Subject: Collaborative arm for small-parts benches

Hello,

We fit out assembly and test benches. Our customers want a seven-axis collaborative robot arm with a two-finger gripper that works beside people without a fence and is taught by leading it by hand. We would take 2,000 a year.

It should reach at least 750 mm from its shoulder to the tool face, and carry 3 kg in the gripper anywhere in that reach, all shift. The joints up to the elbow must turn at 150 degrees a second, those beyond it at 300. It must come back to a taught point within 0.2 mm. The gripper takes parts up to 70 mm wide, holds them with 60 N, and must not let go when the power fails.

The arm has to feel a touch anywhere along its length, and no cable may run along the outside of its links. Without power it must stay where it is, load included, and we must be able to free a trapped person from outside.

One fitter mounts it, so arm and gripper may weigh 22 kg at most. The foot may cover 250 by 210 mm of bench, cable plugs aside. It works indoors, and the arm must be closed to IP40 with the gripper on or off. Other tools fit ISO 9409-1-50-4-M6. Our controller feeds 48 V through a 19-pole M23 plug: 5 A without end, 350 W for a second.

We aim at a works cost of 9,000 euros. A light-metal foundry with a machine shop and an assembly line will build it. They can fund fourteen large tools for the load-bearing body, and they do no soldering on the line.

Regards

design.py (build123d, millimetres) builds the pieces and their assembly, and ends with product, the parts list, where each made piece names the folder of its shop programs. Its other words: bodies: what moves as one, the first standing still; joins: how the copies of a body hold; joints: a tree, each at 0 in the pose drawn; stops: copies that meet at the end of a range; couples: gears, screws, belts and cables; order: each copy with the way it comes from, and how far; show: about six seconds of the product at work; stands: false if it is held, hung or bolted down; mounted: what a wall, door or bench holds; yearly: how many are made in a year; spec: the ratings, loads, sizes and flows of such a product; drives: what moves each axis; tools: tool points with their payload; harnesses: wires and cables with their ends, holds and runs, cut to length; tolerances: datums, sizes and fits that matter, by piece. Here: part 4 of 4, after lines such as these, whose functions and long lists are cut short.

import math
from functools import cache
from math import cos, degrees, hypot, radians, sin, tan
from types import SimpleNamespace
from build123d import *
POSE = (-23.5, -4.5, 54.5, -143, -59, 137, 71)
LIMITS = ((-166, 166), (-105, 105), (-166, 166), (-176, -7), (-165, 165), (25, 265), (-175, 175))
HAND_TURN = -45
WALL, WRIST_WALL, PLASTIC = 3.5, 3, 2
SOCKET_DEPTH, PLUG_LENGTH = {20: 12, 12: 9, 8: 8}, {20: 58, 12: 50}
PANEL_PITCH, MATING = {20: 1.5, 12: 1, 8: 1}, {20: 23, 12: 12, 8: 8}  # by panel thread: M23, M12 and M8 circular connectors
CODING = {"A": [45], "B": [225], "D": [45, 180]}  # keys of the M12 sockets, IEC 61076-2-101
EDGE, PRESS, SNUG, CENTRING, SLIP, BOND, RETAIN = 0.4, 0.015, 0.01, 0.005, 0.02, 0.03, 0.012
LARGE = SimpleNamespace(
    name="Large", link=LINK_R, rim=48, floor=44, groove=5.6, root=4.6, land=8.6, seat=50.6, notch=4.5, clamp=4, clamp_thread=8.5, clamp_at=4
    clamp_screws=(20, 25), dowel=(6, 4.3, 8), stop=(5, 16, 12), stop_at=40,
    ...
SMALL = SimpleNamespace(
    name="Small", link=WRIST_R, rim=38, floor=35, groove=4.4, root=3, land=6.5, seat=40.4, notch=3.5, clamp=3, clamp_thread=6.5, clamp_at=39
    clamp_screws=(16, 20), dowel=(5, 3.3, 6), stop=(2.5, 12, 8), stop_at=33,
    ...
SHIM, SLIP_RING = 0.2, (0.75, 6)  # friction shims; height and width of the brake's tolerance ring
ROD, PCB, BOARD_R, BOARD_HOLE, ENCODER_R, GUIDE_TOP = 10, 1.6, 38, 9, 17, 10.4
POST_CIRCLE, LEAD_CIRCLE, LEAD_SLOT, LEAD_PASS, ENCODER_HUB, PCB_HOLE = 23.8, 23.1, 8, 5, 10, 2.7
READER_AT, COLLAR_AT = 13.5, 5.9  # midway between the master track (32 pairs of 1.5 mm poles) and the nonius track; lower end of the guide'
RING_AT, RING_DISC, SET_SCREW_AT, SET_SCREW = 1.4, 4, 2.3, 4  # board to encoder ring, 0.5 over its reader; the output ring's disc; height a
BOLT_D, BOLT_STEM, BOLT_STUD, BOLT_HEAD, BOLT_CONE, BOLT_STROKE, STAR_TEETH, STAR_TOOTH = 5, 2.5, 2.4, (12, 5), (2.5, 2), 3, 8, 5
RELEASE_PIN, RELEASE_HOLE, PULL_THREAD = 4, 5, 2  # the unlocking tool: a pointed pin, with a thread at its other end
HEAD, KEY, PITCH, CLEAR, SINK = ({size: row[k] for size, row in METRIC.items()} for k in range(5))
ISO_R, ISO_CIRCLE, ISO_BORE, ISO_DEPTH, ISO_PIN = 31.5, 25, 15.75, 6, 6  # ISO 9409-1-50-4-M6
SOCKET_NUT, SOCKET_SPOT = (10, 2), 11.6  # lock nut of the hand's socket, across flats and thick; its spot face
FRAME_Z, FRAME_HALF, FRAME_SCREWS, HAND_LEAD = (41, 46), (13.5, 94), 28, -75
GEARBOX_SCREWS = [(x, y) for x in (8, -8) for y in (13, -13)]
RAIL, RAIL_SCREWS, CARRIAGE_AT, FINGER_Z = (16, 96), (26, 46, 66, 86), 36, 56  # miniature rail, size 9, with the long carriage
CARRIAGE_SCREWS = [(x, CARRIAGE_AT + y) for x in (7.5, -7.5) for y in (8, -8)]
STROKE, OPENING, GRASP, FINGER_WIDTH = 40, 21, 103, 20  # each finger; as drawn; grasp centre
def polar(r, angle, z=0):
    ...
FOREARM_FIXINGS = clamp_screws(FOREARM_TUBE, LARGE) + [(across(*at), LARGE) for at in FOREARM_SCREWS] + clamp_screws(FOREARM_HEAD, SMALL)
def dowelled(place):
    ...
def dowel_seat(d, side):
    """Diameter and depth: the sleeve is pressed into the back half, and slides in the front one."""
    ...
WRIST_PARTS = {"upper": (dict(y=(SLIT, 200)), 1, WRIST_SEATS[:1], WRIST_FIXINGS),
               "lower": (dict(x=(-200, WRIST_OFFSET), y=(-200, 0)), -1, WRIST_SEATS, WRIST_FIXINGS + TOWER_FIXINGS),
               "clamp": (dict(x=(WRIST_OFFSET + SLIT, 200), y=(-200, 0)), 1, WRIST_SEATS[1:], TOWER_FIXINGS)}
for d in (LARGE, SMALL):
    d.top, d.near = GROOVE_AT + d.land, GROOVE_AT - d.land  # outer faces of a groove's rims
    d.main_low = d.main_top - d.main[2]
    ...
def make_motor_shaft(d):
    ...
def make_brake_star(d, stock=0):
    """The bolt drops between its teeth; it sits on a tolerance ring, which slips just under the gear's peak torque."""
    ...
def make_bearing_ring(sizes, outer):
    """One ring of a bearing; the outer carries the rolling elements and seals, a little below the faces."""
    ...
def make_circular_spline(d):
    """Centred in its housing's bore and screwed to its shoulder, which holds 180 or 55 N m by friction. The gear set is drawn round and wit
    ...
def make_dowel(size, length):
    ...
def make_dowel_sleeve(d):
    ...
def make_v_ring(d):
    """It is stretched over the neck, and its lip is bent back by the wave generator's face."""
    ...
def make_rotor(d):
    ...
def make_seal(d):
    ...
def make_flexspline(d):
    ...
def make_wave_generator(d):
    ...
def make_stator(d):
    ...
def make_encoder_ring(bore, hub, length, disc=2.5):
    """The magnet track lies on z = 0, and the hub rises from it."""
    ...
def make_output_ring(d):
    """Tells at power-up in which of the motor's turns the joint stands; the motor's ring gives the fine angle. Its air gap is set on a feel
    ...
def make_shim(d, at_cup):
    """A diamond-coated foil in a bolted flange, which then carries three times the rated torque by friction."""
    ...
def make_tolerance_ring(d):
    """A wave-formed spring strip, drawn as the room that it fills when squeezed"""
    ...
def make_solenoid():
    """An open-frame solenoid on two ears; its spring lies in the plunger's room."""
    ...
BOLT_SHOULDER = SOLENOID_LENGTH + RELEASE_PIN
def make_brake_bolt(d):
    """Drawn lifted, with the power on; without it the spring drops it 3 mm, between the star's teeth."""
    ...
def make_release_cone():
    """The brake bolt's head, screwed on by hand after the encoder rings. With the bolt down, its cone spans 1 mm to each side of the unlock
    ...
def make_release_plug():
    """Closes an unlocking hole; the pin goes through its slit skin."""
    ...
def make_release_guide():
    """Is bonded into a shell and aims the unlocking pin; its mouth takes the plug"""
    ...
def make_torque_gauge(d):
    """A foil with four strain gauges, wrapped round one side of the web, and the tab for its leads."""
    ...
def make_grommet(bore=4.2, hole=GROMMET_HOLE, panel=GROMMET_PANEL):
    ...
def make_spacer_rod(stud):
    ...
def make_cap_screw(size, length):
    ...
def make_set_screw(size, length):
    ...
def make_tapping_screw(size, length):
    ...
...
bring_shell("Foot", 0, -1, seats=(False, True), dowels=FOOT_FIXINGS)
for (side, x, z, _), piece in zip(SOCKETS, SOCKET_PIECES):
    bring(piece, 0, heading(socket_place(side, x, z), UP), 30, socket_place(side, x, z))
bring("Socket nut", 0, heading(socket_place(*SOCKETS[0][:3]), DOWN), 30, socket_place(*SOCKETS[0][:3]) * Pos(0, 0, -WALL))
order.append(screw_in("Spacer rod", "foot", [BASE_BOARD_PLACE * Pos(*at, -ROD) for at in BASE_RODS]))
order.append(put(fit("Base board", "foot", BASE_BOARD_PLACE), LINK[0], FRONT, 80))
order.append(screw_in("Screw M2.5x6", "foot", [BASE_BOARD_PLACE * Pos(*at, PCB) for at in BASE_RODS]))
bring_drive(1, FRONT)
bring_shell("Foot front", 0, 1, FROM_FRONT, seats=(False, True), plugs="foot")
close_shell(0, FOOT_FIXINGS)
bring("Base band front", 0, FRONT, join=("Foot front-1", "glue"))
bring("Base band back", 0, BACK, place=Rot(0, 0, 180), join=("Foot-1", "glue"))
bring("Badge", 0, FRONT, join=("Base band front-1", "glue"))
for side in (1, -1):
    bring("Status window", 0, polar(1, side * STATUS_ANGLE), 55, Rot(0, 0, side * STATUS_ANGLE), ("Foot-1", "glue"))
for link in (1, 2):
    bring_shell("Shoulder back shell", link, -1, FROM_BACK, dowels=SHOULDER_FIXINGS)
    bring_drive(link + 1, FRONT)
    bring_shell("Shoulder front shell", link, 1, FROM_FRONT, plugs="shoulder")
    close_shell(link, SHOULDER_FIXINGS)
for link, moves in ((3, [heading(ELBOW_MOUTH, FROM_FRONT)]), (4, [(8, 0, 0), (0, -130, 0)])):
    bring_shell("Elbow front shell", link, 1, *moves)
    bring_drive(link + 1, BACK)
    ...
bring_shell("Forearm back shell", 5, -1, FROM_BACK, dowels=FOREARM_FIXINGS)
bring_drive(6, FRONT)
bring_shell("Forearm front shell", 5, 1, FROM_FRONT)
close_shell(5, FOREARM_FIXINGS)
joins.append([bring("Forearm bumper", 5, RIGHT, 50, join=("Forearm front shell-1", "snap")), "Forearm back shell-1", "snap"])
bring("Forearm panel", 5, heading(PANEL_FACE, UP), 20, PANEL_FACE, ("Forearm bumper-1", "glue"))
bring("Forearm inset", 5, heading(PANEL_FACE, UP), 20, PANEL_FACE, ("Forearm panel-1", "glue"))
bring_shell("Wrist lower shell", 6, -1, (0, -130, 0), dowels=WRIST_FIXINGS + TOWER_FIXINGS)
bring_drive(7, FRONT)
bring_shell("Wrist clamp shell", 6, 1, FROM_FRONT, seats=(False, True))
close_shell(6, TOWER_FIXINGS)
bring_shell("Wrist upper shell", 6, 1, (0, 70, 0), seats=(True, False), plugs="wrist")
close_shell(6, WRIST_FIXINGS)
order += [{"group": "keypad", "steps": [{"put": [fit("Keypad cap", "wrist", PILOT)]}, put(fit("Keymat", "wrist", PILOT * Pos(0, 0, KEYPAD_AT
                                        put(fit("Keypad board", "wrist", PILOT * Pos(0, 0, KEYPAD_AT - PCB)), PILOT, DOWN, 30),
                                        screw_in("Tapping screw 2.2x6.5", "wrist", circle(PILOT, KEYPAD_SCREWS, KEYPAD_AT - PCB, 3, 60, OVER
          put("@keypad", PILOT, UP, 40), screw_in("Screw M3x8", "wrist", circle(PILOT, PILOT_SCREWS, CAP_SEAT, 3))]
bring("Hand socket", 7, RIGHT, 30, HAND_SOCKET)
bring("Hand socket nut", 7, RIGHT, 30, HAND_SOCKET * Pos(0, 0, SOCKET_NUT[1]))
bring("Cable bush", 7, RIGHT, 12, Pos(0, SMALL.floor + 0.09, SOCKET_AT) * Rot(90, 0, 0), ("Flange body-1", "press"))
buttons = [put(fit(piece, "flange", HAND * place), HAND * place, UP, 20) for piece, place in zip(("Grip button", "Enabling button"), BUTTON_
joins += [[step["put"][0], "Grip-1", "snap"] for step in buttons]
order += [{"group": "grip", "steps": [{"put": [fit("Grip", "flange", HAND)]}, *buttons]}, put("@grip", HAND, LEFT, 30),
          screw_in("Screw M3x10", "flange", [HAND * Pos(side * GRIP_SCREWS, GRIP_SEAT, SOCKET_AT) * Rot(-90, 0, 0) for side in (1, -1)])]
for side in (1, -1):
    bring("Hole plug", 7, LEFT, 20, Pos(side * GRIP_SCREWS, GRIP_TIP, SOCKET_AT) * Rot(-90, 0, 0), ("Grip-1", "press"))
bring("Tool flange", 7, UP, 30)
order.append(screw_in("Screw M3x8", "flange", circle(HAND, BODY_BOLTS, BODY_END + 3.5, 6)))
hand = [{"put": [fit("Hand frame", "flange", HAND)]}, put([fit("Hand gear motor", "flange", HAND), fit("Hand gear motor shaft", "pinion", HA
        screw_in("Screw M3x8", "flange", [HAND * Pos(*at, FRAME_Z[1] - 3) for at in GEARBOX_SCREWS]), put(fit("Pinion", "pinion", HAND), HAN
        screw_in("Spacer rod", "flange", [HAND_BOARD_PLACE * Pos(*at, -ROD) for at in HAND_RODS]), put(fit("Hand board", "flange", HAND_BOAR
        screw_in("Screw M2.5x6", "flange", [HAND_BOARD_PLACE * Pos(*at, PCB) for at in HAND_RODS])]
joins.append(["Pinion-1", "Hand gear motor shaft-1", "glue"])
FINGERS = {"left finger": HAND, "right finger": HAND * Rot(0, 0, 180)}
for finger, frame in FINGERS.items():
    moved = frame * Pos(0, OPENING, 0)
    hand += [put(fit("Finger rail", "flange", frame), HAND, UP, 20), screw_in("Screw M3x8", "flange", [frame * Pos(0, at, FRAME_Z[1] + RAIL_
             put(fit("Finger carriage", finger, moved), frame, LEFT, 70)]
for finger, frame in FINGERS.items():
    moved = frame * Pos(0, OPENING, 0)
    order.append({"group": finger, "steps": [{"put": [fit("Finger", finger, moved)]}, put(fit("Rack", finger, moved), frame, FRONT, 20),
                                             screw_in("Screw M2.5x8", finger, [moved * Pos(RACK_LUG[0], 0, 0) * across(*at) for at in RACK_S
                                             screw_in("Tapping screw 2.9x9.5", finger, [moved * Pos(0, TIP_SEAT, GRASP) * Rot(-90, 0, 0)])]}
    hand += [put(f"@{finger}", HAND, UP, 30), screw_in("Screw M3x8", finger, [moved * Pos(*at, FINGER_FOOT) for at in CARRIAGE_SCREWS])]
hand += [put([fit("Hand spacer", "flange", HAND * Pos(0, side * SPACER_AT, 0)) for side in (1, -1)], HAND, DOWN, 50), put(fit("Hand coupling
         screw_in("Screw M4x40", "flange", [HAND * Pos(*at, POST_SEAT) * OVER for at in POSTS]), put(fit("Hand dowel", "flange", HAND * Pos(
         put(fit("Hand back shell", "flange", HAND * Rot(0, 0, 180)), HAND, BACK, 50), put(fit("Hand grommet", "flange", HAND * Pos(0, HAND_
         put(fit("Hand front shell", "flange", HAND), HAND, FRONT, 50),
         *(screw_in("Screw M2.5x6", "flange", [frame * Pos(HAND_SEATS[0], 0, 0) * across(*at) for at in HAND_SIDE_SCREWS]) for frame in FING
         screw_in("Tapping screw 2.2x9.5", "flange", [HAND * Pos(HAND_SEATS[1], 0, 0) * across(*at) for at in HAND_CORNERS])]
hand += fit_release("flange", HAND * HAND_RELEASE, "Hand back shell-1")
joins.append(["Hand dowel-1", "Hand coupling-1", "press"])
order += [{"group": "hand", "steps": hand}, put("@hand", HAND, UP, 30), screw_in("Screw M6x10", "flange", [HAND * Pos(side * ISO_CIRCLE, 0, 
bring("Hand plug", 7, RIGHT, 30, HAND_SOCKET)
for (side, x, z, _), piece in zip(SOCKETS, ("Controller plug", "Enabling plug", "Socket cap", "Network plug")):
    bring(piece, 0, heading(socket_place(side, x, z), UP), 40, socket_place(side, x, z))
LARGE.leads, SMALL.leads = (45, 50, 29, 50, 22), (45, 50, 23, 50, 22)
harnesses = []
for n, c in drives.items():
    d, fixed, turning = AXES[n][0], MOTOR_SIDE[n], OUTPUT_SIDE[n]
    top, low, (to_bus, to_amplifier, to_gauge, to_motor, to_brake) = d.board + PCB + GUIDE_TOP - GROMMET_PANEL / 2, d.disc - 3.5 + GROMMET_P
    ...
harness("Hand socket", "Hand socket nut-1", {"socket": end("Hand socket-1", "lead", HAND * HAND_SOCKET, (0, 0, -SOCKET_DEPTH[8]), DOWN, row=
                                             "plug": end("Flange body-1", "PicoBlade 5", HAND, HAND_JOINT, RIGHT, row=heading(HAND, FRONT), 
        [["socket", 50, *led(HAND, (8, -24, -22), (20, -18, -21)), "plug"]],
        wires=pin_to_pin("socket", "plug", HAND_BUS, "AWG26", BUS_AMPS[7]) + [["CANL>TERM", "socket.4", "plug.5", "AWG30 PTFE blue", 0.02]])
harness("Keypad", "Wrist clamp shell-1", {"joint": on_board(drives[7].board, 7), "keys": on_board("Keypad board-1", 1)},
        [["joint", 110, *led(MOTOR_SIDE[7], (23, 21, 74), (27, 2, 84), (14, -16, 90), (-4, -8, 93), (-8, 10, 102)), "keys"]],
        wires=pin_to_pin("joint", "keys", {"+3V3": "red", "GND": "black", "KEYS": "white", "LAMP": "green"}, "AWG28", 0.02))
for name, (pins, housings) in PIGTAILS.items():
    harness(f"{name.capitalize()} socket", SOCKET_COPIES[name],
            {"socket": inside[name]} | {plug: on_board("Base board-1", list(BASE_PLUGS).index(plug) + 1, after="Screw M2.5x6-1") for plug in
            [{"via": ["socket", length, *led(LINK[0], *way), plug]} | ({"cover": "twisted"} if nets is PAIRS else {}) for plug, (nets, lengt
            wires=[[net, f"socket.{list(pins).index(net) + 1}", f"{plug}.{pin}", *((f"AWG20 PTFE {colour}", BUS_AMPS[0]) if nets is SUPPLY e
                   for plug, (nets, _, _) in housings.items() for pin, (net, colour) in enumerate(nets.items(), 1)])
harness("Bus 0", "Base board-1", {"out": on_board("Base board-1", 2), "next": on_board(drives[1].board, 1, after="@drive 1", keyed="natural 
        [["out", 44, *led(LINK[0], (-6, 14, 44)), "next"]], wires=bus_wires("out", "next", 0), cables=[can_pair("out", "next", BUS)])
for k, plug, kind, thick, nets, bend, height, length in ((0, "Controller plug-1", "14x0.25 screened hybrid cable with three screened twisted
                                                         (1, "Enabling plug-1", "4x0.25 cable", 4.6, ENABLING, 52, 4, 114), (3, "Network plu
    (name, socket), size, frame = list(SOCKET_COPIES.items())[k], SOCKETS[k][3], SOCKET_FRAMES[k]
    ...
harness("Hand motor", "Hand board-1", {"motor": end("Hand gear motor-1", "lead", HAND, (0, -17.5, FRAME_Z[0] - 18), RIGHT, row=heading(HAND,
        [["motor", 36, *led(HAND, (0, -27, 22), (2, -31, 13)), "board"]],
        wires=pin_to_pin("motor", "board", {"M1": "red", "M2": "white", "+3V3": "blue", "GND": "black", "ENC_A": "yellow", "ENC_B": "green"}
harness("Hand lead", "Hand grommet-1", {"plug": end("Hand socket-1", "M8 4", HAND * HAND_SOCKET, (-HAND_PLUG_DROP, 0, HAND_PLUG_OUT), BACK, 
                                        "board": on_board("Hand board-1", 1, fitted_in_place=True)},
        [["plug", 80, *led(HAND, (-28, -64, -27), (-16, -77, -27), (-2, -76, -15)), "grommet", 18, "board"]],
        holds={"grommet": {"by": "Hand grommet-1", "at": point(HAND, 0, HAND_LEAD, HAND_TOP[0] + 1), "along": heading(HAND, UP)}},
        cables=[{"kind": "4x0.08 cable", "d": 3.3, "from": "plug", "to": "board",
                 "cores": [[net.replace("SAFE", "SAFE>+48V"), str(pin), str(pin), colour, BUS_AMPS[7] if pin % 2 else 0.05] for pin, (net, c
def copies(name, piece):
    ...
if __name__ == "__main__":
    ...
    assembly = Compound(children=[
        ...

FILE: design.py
        *copies("Small motor shaft", make_motor_shaft(SMALL)),  # Small motor shaft
        *copies("Small brake star", make_brake_star(SMALL)),  # Small brake star
        *copies("Small circular spline", make_circular_spline(SMALL)),  # Small circular spline
        *copies("Small stop pin", make_dowel(*SMALL.stop[:2])),  # Small stop pin
        *copies("Small striker pin", make_dowel(*SMALL.stop[::2])),  # Small striker pin
        *copies("Small dowel sleeve", make_dowel_sleeve(SMALL)),  # Small dowel sleeve
        *copies("Small V-ring", make_v_ring(SMALL)),  # Small V-ring
        *copies("Small flexspline", make_flexspline(SMALL)),  # Small flexspline
        *copies("Small wave generator", make_wave_generator(SMALL)),  # Small wave generator
        *copies("Small stator", make_stator(SMALL)),  # Small stator
        *copies("Small rotor", make_rotor(SMALL)),  # Small rotor
        *copies("Small seal", make_seal(SMALL)),  # Small seal
        *copies("Small torque gauge", make_torque_gauge(SMALL)),  # Small torque gauge
        *copies("Small tolerance ring", make_tolerance_ring(SMALL)),  # Small tolerance ring
        *copies("Small brake bolt", make_brake_bolt(SMALL)),  # Small brake bolt
        *copies("Small main bearing inner ring", make_bearing_ring(SMALL.main, False)),  # Small main bearing inner ring
        *copies("Small main bearing outer ring", make_bearing_ring(SMALL.main, True)),  # Small main bearing outer ring
        *copies("Small lower bearing inner ring", make_bearing_ring(SMALL.lower, False)),  # Small lower bearing inner ring
        *copies("Small lower bearing outer ring", make_bearing_ring(SMALL.lower, True)),  # Small lower bearing outer ring
        *copies("Small upper bearing inner ring", make_bearing_ring(SMALL.upper, False)),  # Small upper bearing inner ring
        *copies("Small upper bearing outer ring", make_bearing_ring(SMALL.upper, True)),  # Small upper bearing outer ring
        *copies("Small motor encoder ring", make_encoder_ring(SMALL.encoder_seat, SMALL.encoder_seat + 2, 5)),  # Small motor encoder ring
        *copies("Small output encoder ring", make_output_ring(SMALL)),  # Small output encoder ring
        *copies("Small cup shim", make_shim(SMALL, True)),  # Small cup shim
        *copies("Small end shim", make_shim(SMALL, False)),  # Small end shim
        *copies("Brake solenoid", make_solenoid()),  # Brake solenoid
        *copies("Grommet", make_grommet()),  # Grommet
        *copies("Spacer rod", make_spacer_rod(3)),  # Spacer rod
        *copies("Controller socket", make_socket(20)),  # Controller socket
        *copies("Enabling socket", make_socket(12, CODING["A"])),  # Enabling socket
        *copies("Stop socket", make_socket(12, CODING["B"])),  # Stop socket
        *copies("Network socket", make_socket(12, CODING["D"])),  # Network socket
        *copies("Hand socket", make_socket(8)),  # Hand socket
        *copies("Controller plug", make_plug(20)),  # Controller plug
        *copies("Enabling plug", make_plug(12)),  # Enabling plug
        *copies("Network plug", make_plug(12)),  # Network plug
        *copies("Release plug", make_release_plug()),  # Release plug
        *copies("Elbow plug", make_release_plug()),  # Elbow plug
        *copies("Socket nut", make_lock_nut(20, 24, 3)),  # Socket nut
        *copies("Hole plug", make_hole_plug()),  # Hole plug
        *copies("Release guide", make_release_guide()),  # Release guide
        *copies("Release cone", make_release_cone()),  # Release cone
        *copies("Hand socket nut", make_lock_nut(8, *SOCKET_NUT)),  # Hand socket nut
        *copies("Set screw M2x4", make_set_screw(2, SET_SCREW)),  # Set screw M2x4
        *copies("Cable bush", make_cable_bush()),  # Cable bush
        *copies("Socket cap", make_socket_cap()),  # Socket cap
        *copies("Hand plug", make_hand_plug()),  # Hand plug
        *copies("Grip button", make_grip_button()),  # Grip button
        *copies("Enabling button", make_grip_button()),  # Enabling button
        *copies("Hand gear motor", make_gear_motor()),  # Hand gear motor
        *copies("Hand gear motor shaft", make_gear_motor_shaft()),  # Hand gear motor shaft
        *copies("Finger rail", make_rail()),  # Finger rail
        *copies("Finger carriage", make_carriage()),  # Finger carriage
        *copies("Hand spacer", make_hand_spacer()),  # Hand spacer
        *copies("Hand dowel", make_dowel(ISO_PIN, 10)),  # Hand dowel
        *copies("Hand grommet", make_grommet(3.3, 8, PLASTIC + 0.3)),  # Hand grommet
        *copies("Screw M2x8", make_cap_screw(2, 8)),  # Screw M2x8
        *copies("Screw M2x12", make_cap_screw(2, 12)),  # Screw M2x12
        *copies("Screw M2x16", make_cap_screw(2, 16)),  # Screw M2x16
        *copies("Screw M2x20", make_cap_screw(2, 20)),  # Screw M2x20
        *copies("Screw M2.5x6", make_cap_screw(2.5, 6)),  # Screw M2.5x6
        *copies("Screw M2.5x8", make_cap_screw(2.5, 8)),  # Screw M2.5x8
        *copies("Screw M2.5x10", make_cap_screw(2.5, 10)),  # Screw M2.5x10
        *copies("Screw M2.5x16", make_cap_screw(2.5, 16)),  # Screw M2.5x16
        *copies("Screw M2.5x22", make_cap_screw(2.5, 22)),  # Screw M2.5x22
        *copies("Screw M3x8", make_cap_screw(3, 8)),  # Screw M3x8
        *copies("Screw M3x10", make_cap_screw(3, 10)),  # Screw M3x10
        *copies("Screw M3x16", make_cap_screw(3, 16)),  # Screw M3x16
        *copies("Screw M3x20", make_cap_screw(3, 20)),  # Screw M3x20
        *copies("Screw M4x20", make_cap_screw(4, 20)),  # Screw M4x20
        *copies("Screw M4x25", make_cap_screw(4, 25)),  # Screw M4x25
        *copies("Screw M4x40", make_cap_screw(4, 40)),  # Screw M4x40
        *copies("Screw M6x10", make_cap_screw(6, 10)),  # Screw M6x10
        *copies("Tapping screw 2.2x6.5", make_tapping_screw(2.2, 6.5)),  # Tapping screw 2.2x6.5
        *copies("Tapping screw 2.2x9.5", make_tapping_screw(2.2, 9.5)),  # Tapping screw 2.2x9.5
        *copies("Tapping screw 2.9x9.5", make_tapping_screw(2.9, 9.5)),  # Tapping screw 2.9x9.5
    ])

# ---- The product
DIE_CAST, BAR, SINTERED, ACETAL = "aluminium A380", "aluminium 6061-T6", "sintered steel", "acetal (POM)"
WHITE, WHITE_PLASTIC, BLACK = "#f2f2f0 paint", "#f2f2f0 plastic", "#232426 plastic"
CAP_SCREWS = [(2, 8), (2, 12), (2, 16), (2, 20), (2.5, 6), (2.5, 8), (2.5, 10), (2.5, 16), (2.5, 22), (3, 8), (3, 10), (3, 16), (3, 20), (4, 20), (4, 25), (4, 40), (6, 10)]
TAPPING_SCREWS = [(2.2, 6.5), (2.2, 9.5), (2.9, 9.5)]
pieces = {}


def made(names, material, finish):
    pieces.update({name: {"folder": name.lower().replace(" ", "_"), "material": material, "finish": finish} for name in names})


def bought(name, unit, material, finish, grams, *threads):
    pieces[name] = {"bought": unit, "material": material, "finish": finish, "grams": grams} | ({"threads": list(threads)} if threads else {})


def thread(male, size, start, end, pitch=None, at=(0, 0)):
    return {"male": male, "d": size, "pitch": pitch or PITCH[size], "from": [*at, start], "to": [*at, end]}


made(["Foot", "Foot front", *(f"{link} {half} shell" for link in ("Shoulder", "Elbow", "Forearm") for half in ("front", "back")), *(f"Wrist {part} shell" for part in WRIST_PARTS)], DIE_CAST, WHITE)
made(["Base band front", "Base band back", "Elbow bumper", "Forearm bumper"], "PC-ABS", BLACK)
made(["Badge", "Elbow panel", "Forearm panel", "Keypad cap", "Release guide", "Grip", "Hand front shell", "Hand back shell"], "PC-ABS", WHITE_PLASTIC)
made(["Forearm inset"], "PC", "#b4b6b8 plastic")
made(["Status window"], "PC", "clear #2a3344 plastic")
made(["Keymat"], "silicone", "dark grey rubber")
made(["Finger tip"], "TPU", "black rubber")
made(["Flange body"], BAR, "#6a6c70 paint")
made(["Tool flange", "Hand coupling", "Hand spacer", "Hand frame", "Finger"], BAR, "aluminium")
made(["Rack"], "PA6-GF30", "#d8283c plastic")
made(["Guide"], ACETAL, "black plastic")
made(["Pinion"], "brass C360", "brass")
made(["Release cone"], "free-cutting steel 11SMnPb30", "blackened steel")
made(["Joint board", "Base board", "Keypad board", "Hand board"], "FR4", "green plastic")
made(["Large insert block", "Small insert block", "Adapter insert block", "Large knee block", "Adapter knee block", "Large brake star", "Small brake star"], SINTERED, "grey steel")

# Bought parts of each drive size: motor torque; the gear set's rated, highest mean and repeated peak torque; grams of the gear set, the motor and the bearings' rings
DRIVE_UNITS = [(LARGE, 1.05, (52, 64, 113), (115, 50, 68), (270, 115), (("6805", 22), ("6804", 18)), 94), (SMALL, 0.25, (10, 14, 30), (38, 22, 30), (85, 40), (("6803", 8), ("6802", 7)), 32)]
for d, torque, (gear_rating, gear_mean, gear_peak), gear_grams, motor_grams, ball_bearings, main_grams in DRIVE_UNITS:
    sized = lambda *names: [f"{d.name} {name}" for name in names]
    made(sized("gear housing", "output housing", "sealing sleeve", "sensor flange", "sensor tube", "motor housing", "motor cover"), BAR, "aluminium")
    made(sized("flange ring", "threaded ring", "backing ring"), "steel C45", "bright steel")
    made(sized("output shaft", "motor shaft"), "alloy steel 42CrMo4", "bright steel")
    pieces[f"{d.name} gear housing"]["threads"] = [thread(True, d.main[0] - 1, d.nose, d.main_low - 1.7, d.pitch)]
    pieces[f"{d.name} threaded ring"]["threads"] = [thread(False, d.main[0] - 1, d.nose, d.main_low, d.pitch)]
    # The gear set is ordered with a narrow ring and a bored cup and plug, to the robot maker's drawing.
    for name, grams in zip(sized("circular spline", "flexspline", "wave generator"), gear_grams):
        bought(name, f"strain wave reducer, high-torque cup component set {d.size}, {d.ratio} to 1, {gear_rating} N m at 2000 rpm, mean {gear_mean}, peak {gear_peak}, hollow shaft", "alloy steel", "grey steel", grams)
    for name, finish, grams in zip(sized("stator", "rotor"), ("copper", "blackened steel"), motor_grams):
        bought(name, f"frameless torque motor {2 * d.stator} x {d.stack[1] - d.stack[0]}, bore {2 * d.rotor_seat:g}, {torque} N m, 48 V", "steel", finish, grams)
    kinds = [("main", "crossed roller bearing {} x {} x {}, slim".format(*d.main), main_grams), *((which, f"BEARING {code}", grams) for which, (code, grams) in zip(("lower", "upper"), ball_bearings))]
    for which, unit, grams in kinds:
        bought(f"{d.name} {which} bearing inner ring", unit, "bearing steel", "bright steel", round(0.35 * grams))
        bought(f"{d.name} {which} bearing outer ring", unit, "bearing steel", "bright steel", round(0.65 * grams))
    bought(f"{d.name} seal", "radial shaft seal {} x {} x {}".format(*d.seal), "rubber NBR", "black rubber", 4)
    bought(f"{d.name} V-ring", f"V-ring seal V-{d.v_ring[0]:.0f}A", "rubber NBR", "black rubber", round(d.v_ring[2] / 4, 1))
    for name, length in zip(sized("stop pin", "striker pin"), d.stop[1:]):
        bought(name, f"hardened dowel pin ISO 8734, {d.stop[0]} x {length}", "steel", "bright steel", round(0.0062 * d.stop[0] ** 2 * length, 1))
    bought(f"{d.name} dowel sleeve", "ground hollow dowel {} x {} x {}".format(*d.dowel), "steel", "bright steel", round(0.0062 * (d.dowel[0] ** 2 - d.dowel[1] ** 2) * d.dowel[2], 1))
    bought(f"{d.name} torque gauge", f"strain gauge full bridge 1000 ohm for torsion, with leads, for a shaft of {2 * d.web:g}", "polyimide", "#c8842a plastic", 0.3)
    bought(f"{d.name} motor encoder ring", f"absolute magnetic encoder ring {2 * ENCODER_R}, axial nonius track, 32 pairs of 1.5 mm poles, bore {2 * d.encoder_seat:g}", "steel", "blackened steel", 14)
    bought(f"{d.name} output encoder ring", f"absolute magnetic encoder ring {2 * ENCODER_R}, axial nonius track, 32 pairs of 1.5 mm poles, bore {2 * d.tube:g}", "steel", "blackened steel", 24,
           {"male": False, "d": 2, "pitch": PITCH[2], "from": [0, ENCODER_R, SET_SCREW_AT], "to": [0, d.tube, SET_SCREW_AT]})
    bought(f"{d.name} tolerance ring", f"tolerance ring {2 * d.star_seat:g} x {SLIP_RING[1]}, slips at {d.slips} N m", "stainless steel", "bright steel", 1)
    for which, radius in (("cup", d.hub), ("end", d.sleeve)):
        bought(f"{d.name} {which} shim", f"diamond-coated friction shim for a flange of {2 * radius:g} with {d.bolts} bolts, friction 0.6", "steel", "grey steel", round(0.003 * radius**2, 1))
    bought(f"{d.name} brake bolt", f"frame solenoid 48 V 2 W with sprung, hardened locking bolt {BOLT_D}, stroke {BOLT_STROKE}", "steel", "bright steel", 3,
           thread(True, PULL_THREAD, BOLT_SHOULDER, BOLT_SHOULDER + BOLT_STUD))
bought("Brake solenoid", pieces["Large brake bolt"]["bought"], "steel", "zinc steel", 12)
bought("Release plug", f"slit diaphragm plug for a hole of {RELEASE_HOLE}", "TPE", WHITE_PLASTIC, 0.1)
bought("Elbow plug", f"slit diaphragm plug for a hole of {RELEASE_HOLE}, black", "TPE", "black rubber", 0.1)
bought("Grommet", "cable grommet 4.2 for a hole of 6.5", "rubber", "black rubber", 0.2)
bought("Hand grommet", "cable grommet 3.3 for a hole of 8", "rubber", "black rubber", 0.3)
bought("Cable bush", "cable bush 4.4 for a hole of 6", "TPE", "black rubber", 0.1)
bought("Spacer rod", "hexagon standoff M2.5 x 10, male and female", "brass", "brass", 1.3, thread(True, 2.5, 0, -3), thread(False, 2.5, ROD, ROD - 6.5))
for name, unit, size, grams in (("Controller socket", "M23 panel socket, 19 poles, 8 A, screened", 20, 32), ("Enabling socket", "M12 panel socket, A-coded, 4 poles", 12, 9),
                                ("Stop socket", "M12 panel socket, B-coded, 5 poles", 12, 9), ("Network socket", "M12 panel socket, D-coded, 4 poles", 12, 9)):
    bought(name, f"{unit}, with leads", "brass", "nickel", grams, thread(True, size, 0, -SOCKET_DEPTH[size], PANEL_PITCH[size]), thread(True, MATING[size], 0.2 * MATING[size], 0.8 * MATING[size], 1))
bought("Hand socket", "M8 panel socket, 4 poles, positionable, with leads", "brass", "nickel", 4, thread(True, 8, 0.8 * MATING[8], -SOCKET_DEPTH[8], PANEL_PITCH[8]))
bought("Hand socket nut", "connector lock nut M8 x 1", "brass", "nickel", 0.6, thread(False, 8, 0, -SOCKET_NUT[1], PANEL_PITCH[8]))
for name, unit, size, finish, grams in (("Controller plug", "M23 cable plug, 19 poles, 8 A, screened", 23, "chrome", 80), ("Enabling plug", "M12 cable plug, A-coded, 4 poles", 12, "black plastic", 16),
                                        ("Network plug", "M12 cable plug, D-coded, 4 poles", 12, "black plastic", 16), ("Hand plug", "M8 angled cable plug, 4 poles", 8, "black plastic", 6),
                                        ("Socket cap", "M12 bridging cap, B-coded, closes both stop loops", 12, "black plastic", 2)):
    bought(name, unit, "brass" if size == 23 else "PA6", finish, grams, thread(False, size, 0.25 * size, 0.8 * size, 1))
bought("Socket nut", "cable gland lock nut M20 x 1.5", "brass", "nickel", 5, thread(False, 20, 0, -3, PANEL_PITCH[20]))
bought("Hole plug", "ribbed blanking plug for a hole of 6.5", "HDPE", WHITE_PLASTIC, 0.1)
bought("Grip button", "snap-in push button switch 12, 24 V 0.1 A, with 2-pole header", "PA6", "black plastic", 4)
bought("Enabling button", "snap-in three-position enabling switch 12, off-on-off, two separate contacts, 60 V 0.1 A, with 4-pole header", "PA6", "black plastic", 5)
bought("Hand gear motor", "worm and spur gear motor 24 V 50 rpm, 1.65 N m, with encoder and manual override, shaft 6 mm", "steel", "grey steel", 175,
       *(thread(False, 3, FRAME_Z[0], FRAME_Z[0] - 8, at=at) for at in GEARBOX_SCREWS))
bought("Hand gear motor shaft", pieces["Hand gear motor"]["bought"], "steel", "bright steel", 6)
bought("Finger rail", "profile rail and carriage miniature 9, long, 80 long, 2.55 kN, 18.6 N m in pitch", "steel", "bright steel", 30)
bought("Finger carriage", pieces["Finger rail"]["bought"], "steel", "bright steel", 26, *(thread(False, 3, FINGER_Z, FINGER_Z - 3, at=at) for at in CARRIAGE_SCREWS))
pieces["Hand dowel"] = {"bought": "ISO2338 6x10"}
pieces["Set screw M2x4"] = {"bought": f"ISO4026 M2x{SET_SCREW}", "finish": "blackened steel"}
# Cap screws are class 12.9. They, the threaded rings, release cones, rods and sockets go in with thread locker, which is no join here
pieces |= {f"Screw M{size}x{length}": {"bought": f"ISO4762 M{size}x{length}", "finish": "blackened steel"} for size, length in CAP_SCREWS}
pieces |= {f"Tapping screw {size}x{length}": {"bought": f"TAPPING {size}x{length}", "finish": "blackened steel"} for size, length in TAPPING_SCREWS}

joints, couples, stops = [], [], []
for n, (d, *_) in AXES.items():
    line = {"type": "hinge", "on": LINKS[n - 1], "axis": heading(LINK[n], UP)}
    joints.append({"name": f"axis {n}", "moves": LINKS[n], "at": point(MOTOR_SIDE[n], 0, 0, d.main_top - d.main[2] / 2), "range": [limit - POSE[n - 1] for limit in LIMITS[n - 1]], **line})
    joints.append({"name": f"motor {n}", "moves": f"rotor {n}", "at": point(MOTOR_SIDE[n], 0, 0, sum(d.stack) / 2), **line})
    couples.append({"follows": f"motor {n}", "drive": f"axis {n}", "ratio": -d.ratio, "between": [drives[n].wave_generator, drives[n].flexspline], "unit": True})
    bolt = [drives[n].solenoid, drives[n].bolt]  # one bought unit: its coil holds the bolt up, its spring holds it down
    joints.append({"name": f"brake {n}", "type": "slide", "on": LINKS[n - 1], "moves": f"bolt {n}", "at": point(drives[n].brake), "axis": heading(drives[n].brake, DOWN), "range": [0, BOLT_STROKE], "holds_by": bolt})
    stops += [{"joint": f"brake {n}", "at": at, "between": bolt} for at in (0, BOLT_STROKE)]
SHUT, OPEN = (round(degrees(travel / PITCH_R), 2) for travel in (-OPENING, STROKE - OPENING))
joints.append({"name": "grip", "type": "hinge", "on": "flange", "moves": "pinion", "at": point(HAND, 0, 0, FRAME_Z[0]), "axis": heading(HAND, UP), "range": [SHUT, OPEN]})
for k, (finger, frame) in enumerate(FINGERS.items(), 1):
    joints.append({"name": finger, "type": "slide", "on": "flange", "moves": finger, "at": point(frame, 0, CARRIAGE_AT + OPENING, FRAME_Z[1] + 4.5), "axis": heading(frame, LEFT), "range": [-OPENING, STROKE - OPENING]})
    couples.append({"follows": finger, "drive": "grip", "ratio": radians(PITCH_R), "between": [f"Rack-{k}", "Pinion-1"]})

tolerances = {piece: {"datums": [[ISO_R - 2, 5, 0], [0, ISO_BORE, -2]], "features": [{"at": list(polar(ISO_CIRCLE, -HAND_TURN, z)), "size": "H7", "position": 0.025}]}
              for piece, z in (("Tool flange", -3), ("Hand coupling", 3))}
for d, main_fit, shaft_fit in ((LARGE, [0, 0.021], [0, 0.015]), (SMALL, "js6", [0, 0.012])):
    # The seats between rigid ring and wave generator centre the mesh to 0.02.
    seats = {"gear housing": [(d.main[0] - 2 * d.main_play, d.main_low + 3, main_fit), (2 * (d.spline[0] + CENTRING), d.spline[2] - 3, "JS6"), (2 * d.spigot, d.top - 3, "H6")],
             "output housing": [(d.main[1], d.main_low + 3, "JS6"), (2 * (d.sleeve + CENTRING), d.shaft_end + 1, "H6")],
             "flange ring": [(d.main[1] + 2 * SNUG, d.main_top + 1.2, "js6")],
             "motor housing": [(2 * (d.spigot - CENTRING), d.top - 3, "js6"), (d.lower[1] + 2 * RETAIN, d.lower_at + 2, "JS6")],
             "output shaft": [(2 * d.sleeve, d.shaft_end + 1, "js6"), (2 * d.tube + 3, d.shaft_top + 1, "js6")],
             "motor shaft": [(d.lower[0], d.lower_at + 3, shaft_fit), (d.upper[0], d.cover_at + 3, shaft_fit), (2 * (d.wave_seat + PRESS), d.spline[2] - 3, "js6")]}
    tolerances |= {f"{d.name} {piece}": {"features": [{"at": [0, size / 2, z], "size": band} for size, z, band in rows]} for piece, rows in seats.items()}
# Each flank of the blocks' wedges and of the housings' grooves is held to plus or minus 0.01, and gauged over rollers.
for half, side in (("front", 1), ("back", -1)):
    tolerances[f"Forearm {half} shell"] = {"features": [{"at": point(place, 0, 0, 2 * side), "d": dowel_seat(d, side)[0], "position": 0.035} for place, d in FOREARM_FIXINGS if dowelled(place)]}
tolerances["Guide"] = {"features": [{"at": [0, ENCODER_HUB, COLLAR_AT + 2], "size": "H8"}]}


def go_to(angles, grip, seconds):
    return {"move": {f"axis {n}": angle - POSE[n - 1] for n, angle in enumerate(angles, 1)} | {"grip": grip}, "seconds": seconds}


PICK, CARRY, PLACE = (25, 28, 15, -130, -12, 156, 45), (-10, -15, 0, -105, 0, 92, 0), (-48, 30, -20, -122, 20, 148, -110)

product = {
    "name": "Seven-axis collaborative robot arm with two-finger gripper",
    "yearly": 2000,
    "pieces": pieces,
    "bodies": bodies,
    "joins": joins,
    "joints": joints,
    "couples": couples,
    "stops": [*stops, {"joint": "grip", "at": SHUT, "between": ["Finger tip-1", "Finger tip-2"]}, {"joint": "grip", "at": OPEN, "between": ["Finger-1", "Hand front shell-1"]}],
    # With 3 kg, axis 2 passes the mean beyond 0.7 m of reach, where it may stay only for part of a cycle.
    # The ranges are the controller's; the stop pins meet 4 to 11 degrees beyond them, on axis 7 at 175.7 degrees.
    "drives": [*({"joint": f"axis {n}", "by": [drives[n].stator, drives[n].rotor], "rated": d.rated, "peak": d.peak, "speed": d.speed, "brake": True} for n, (d, *_) in AXES.items()),
               {"joint": "grip", "by": ["Hand gear motor-1", "Hand gear motor shaft-1"], "rated": 1.52, "peak": 1.52, "speed": 290}],  # at the current limit
    "tools": [{"on": "Hand frame-1", "at": point(HAND, 0, 0, GRASP), "payload_kg": 3}],
    "tolerances": tolerances,
    "harnesses": harnesses,
    "order": order,
    "show": [go_to(PICK, OPEN, 1.5), go_to(PICK, SHUT / 2, 0.6), go_to(CARRY, SHUT / 2, 1), go_to(PLACE, SHUT / 2, 1.2), go_to(PLACE, OPEN, 0.6), go_to(POSE, 0, 1.5)],
    "stands": False,
    "mounted": ["Foot-1"],
    # Grams: arm and hand. IP40 is the arm's, with the hand or without; the hand's slot for the fingers is open.
    "spec": {"grams": 17800 + 730, "volts": 48, "watts": 350, "ip": 40, "mates": [["Tool flange-1", "PCD 50"]]},
}
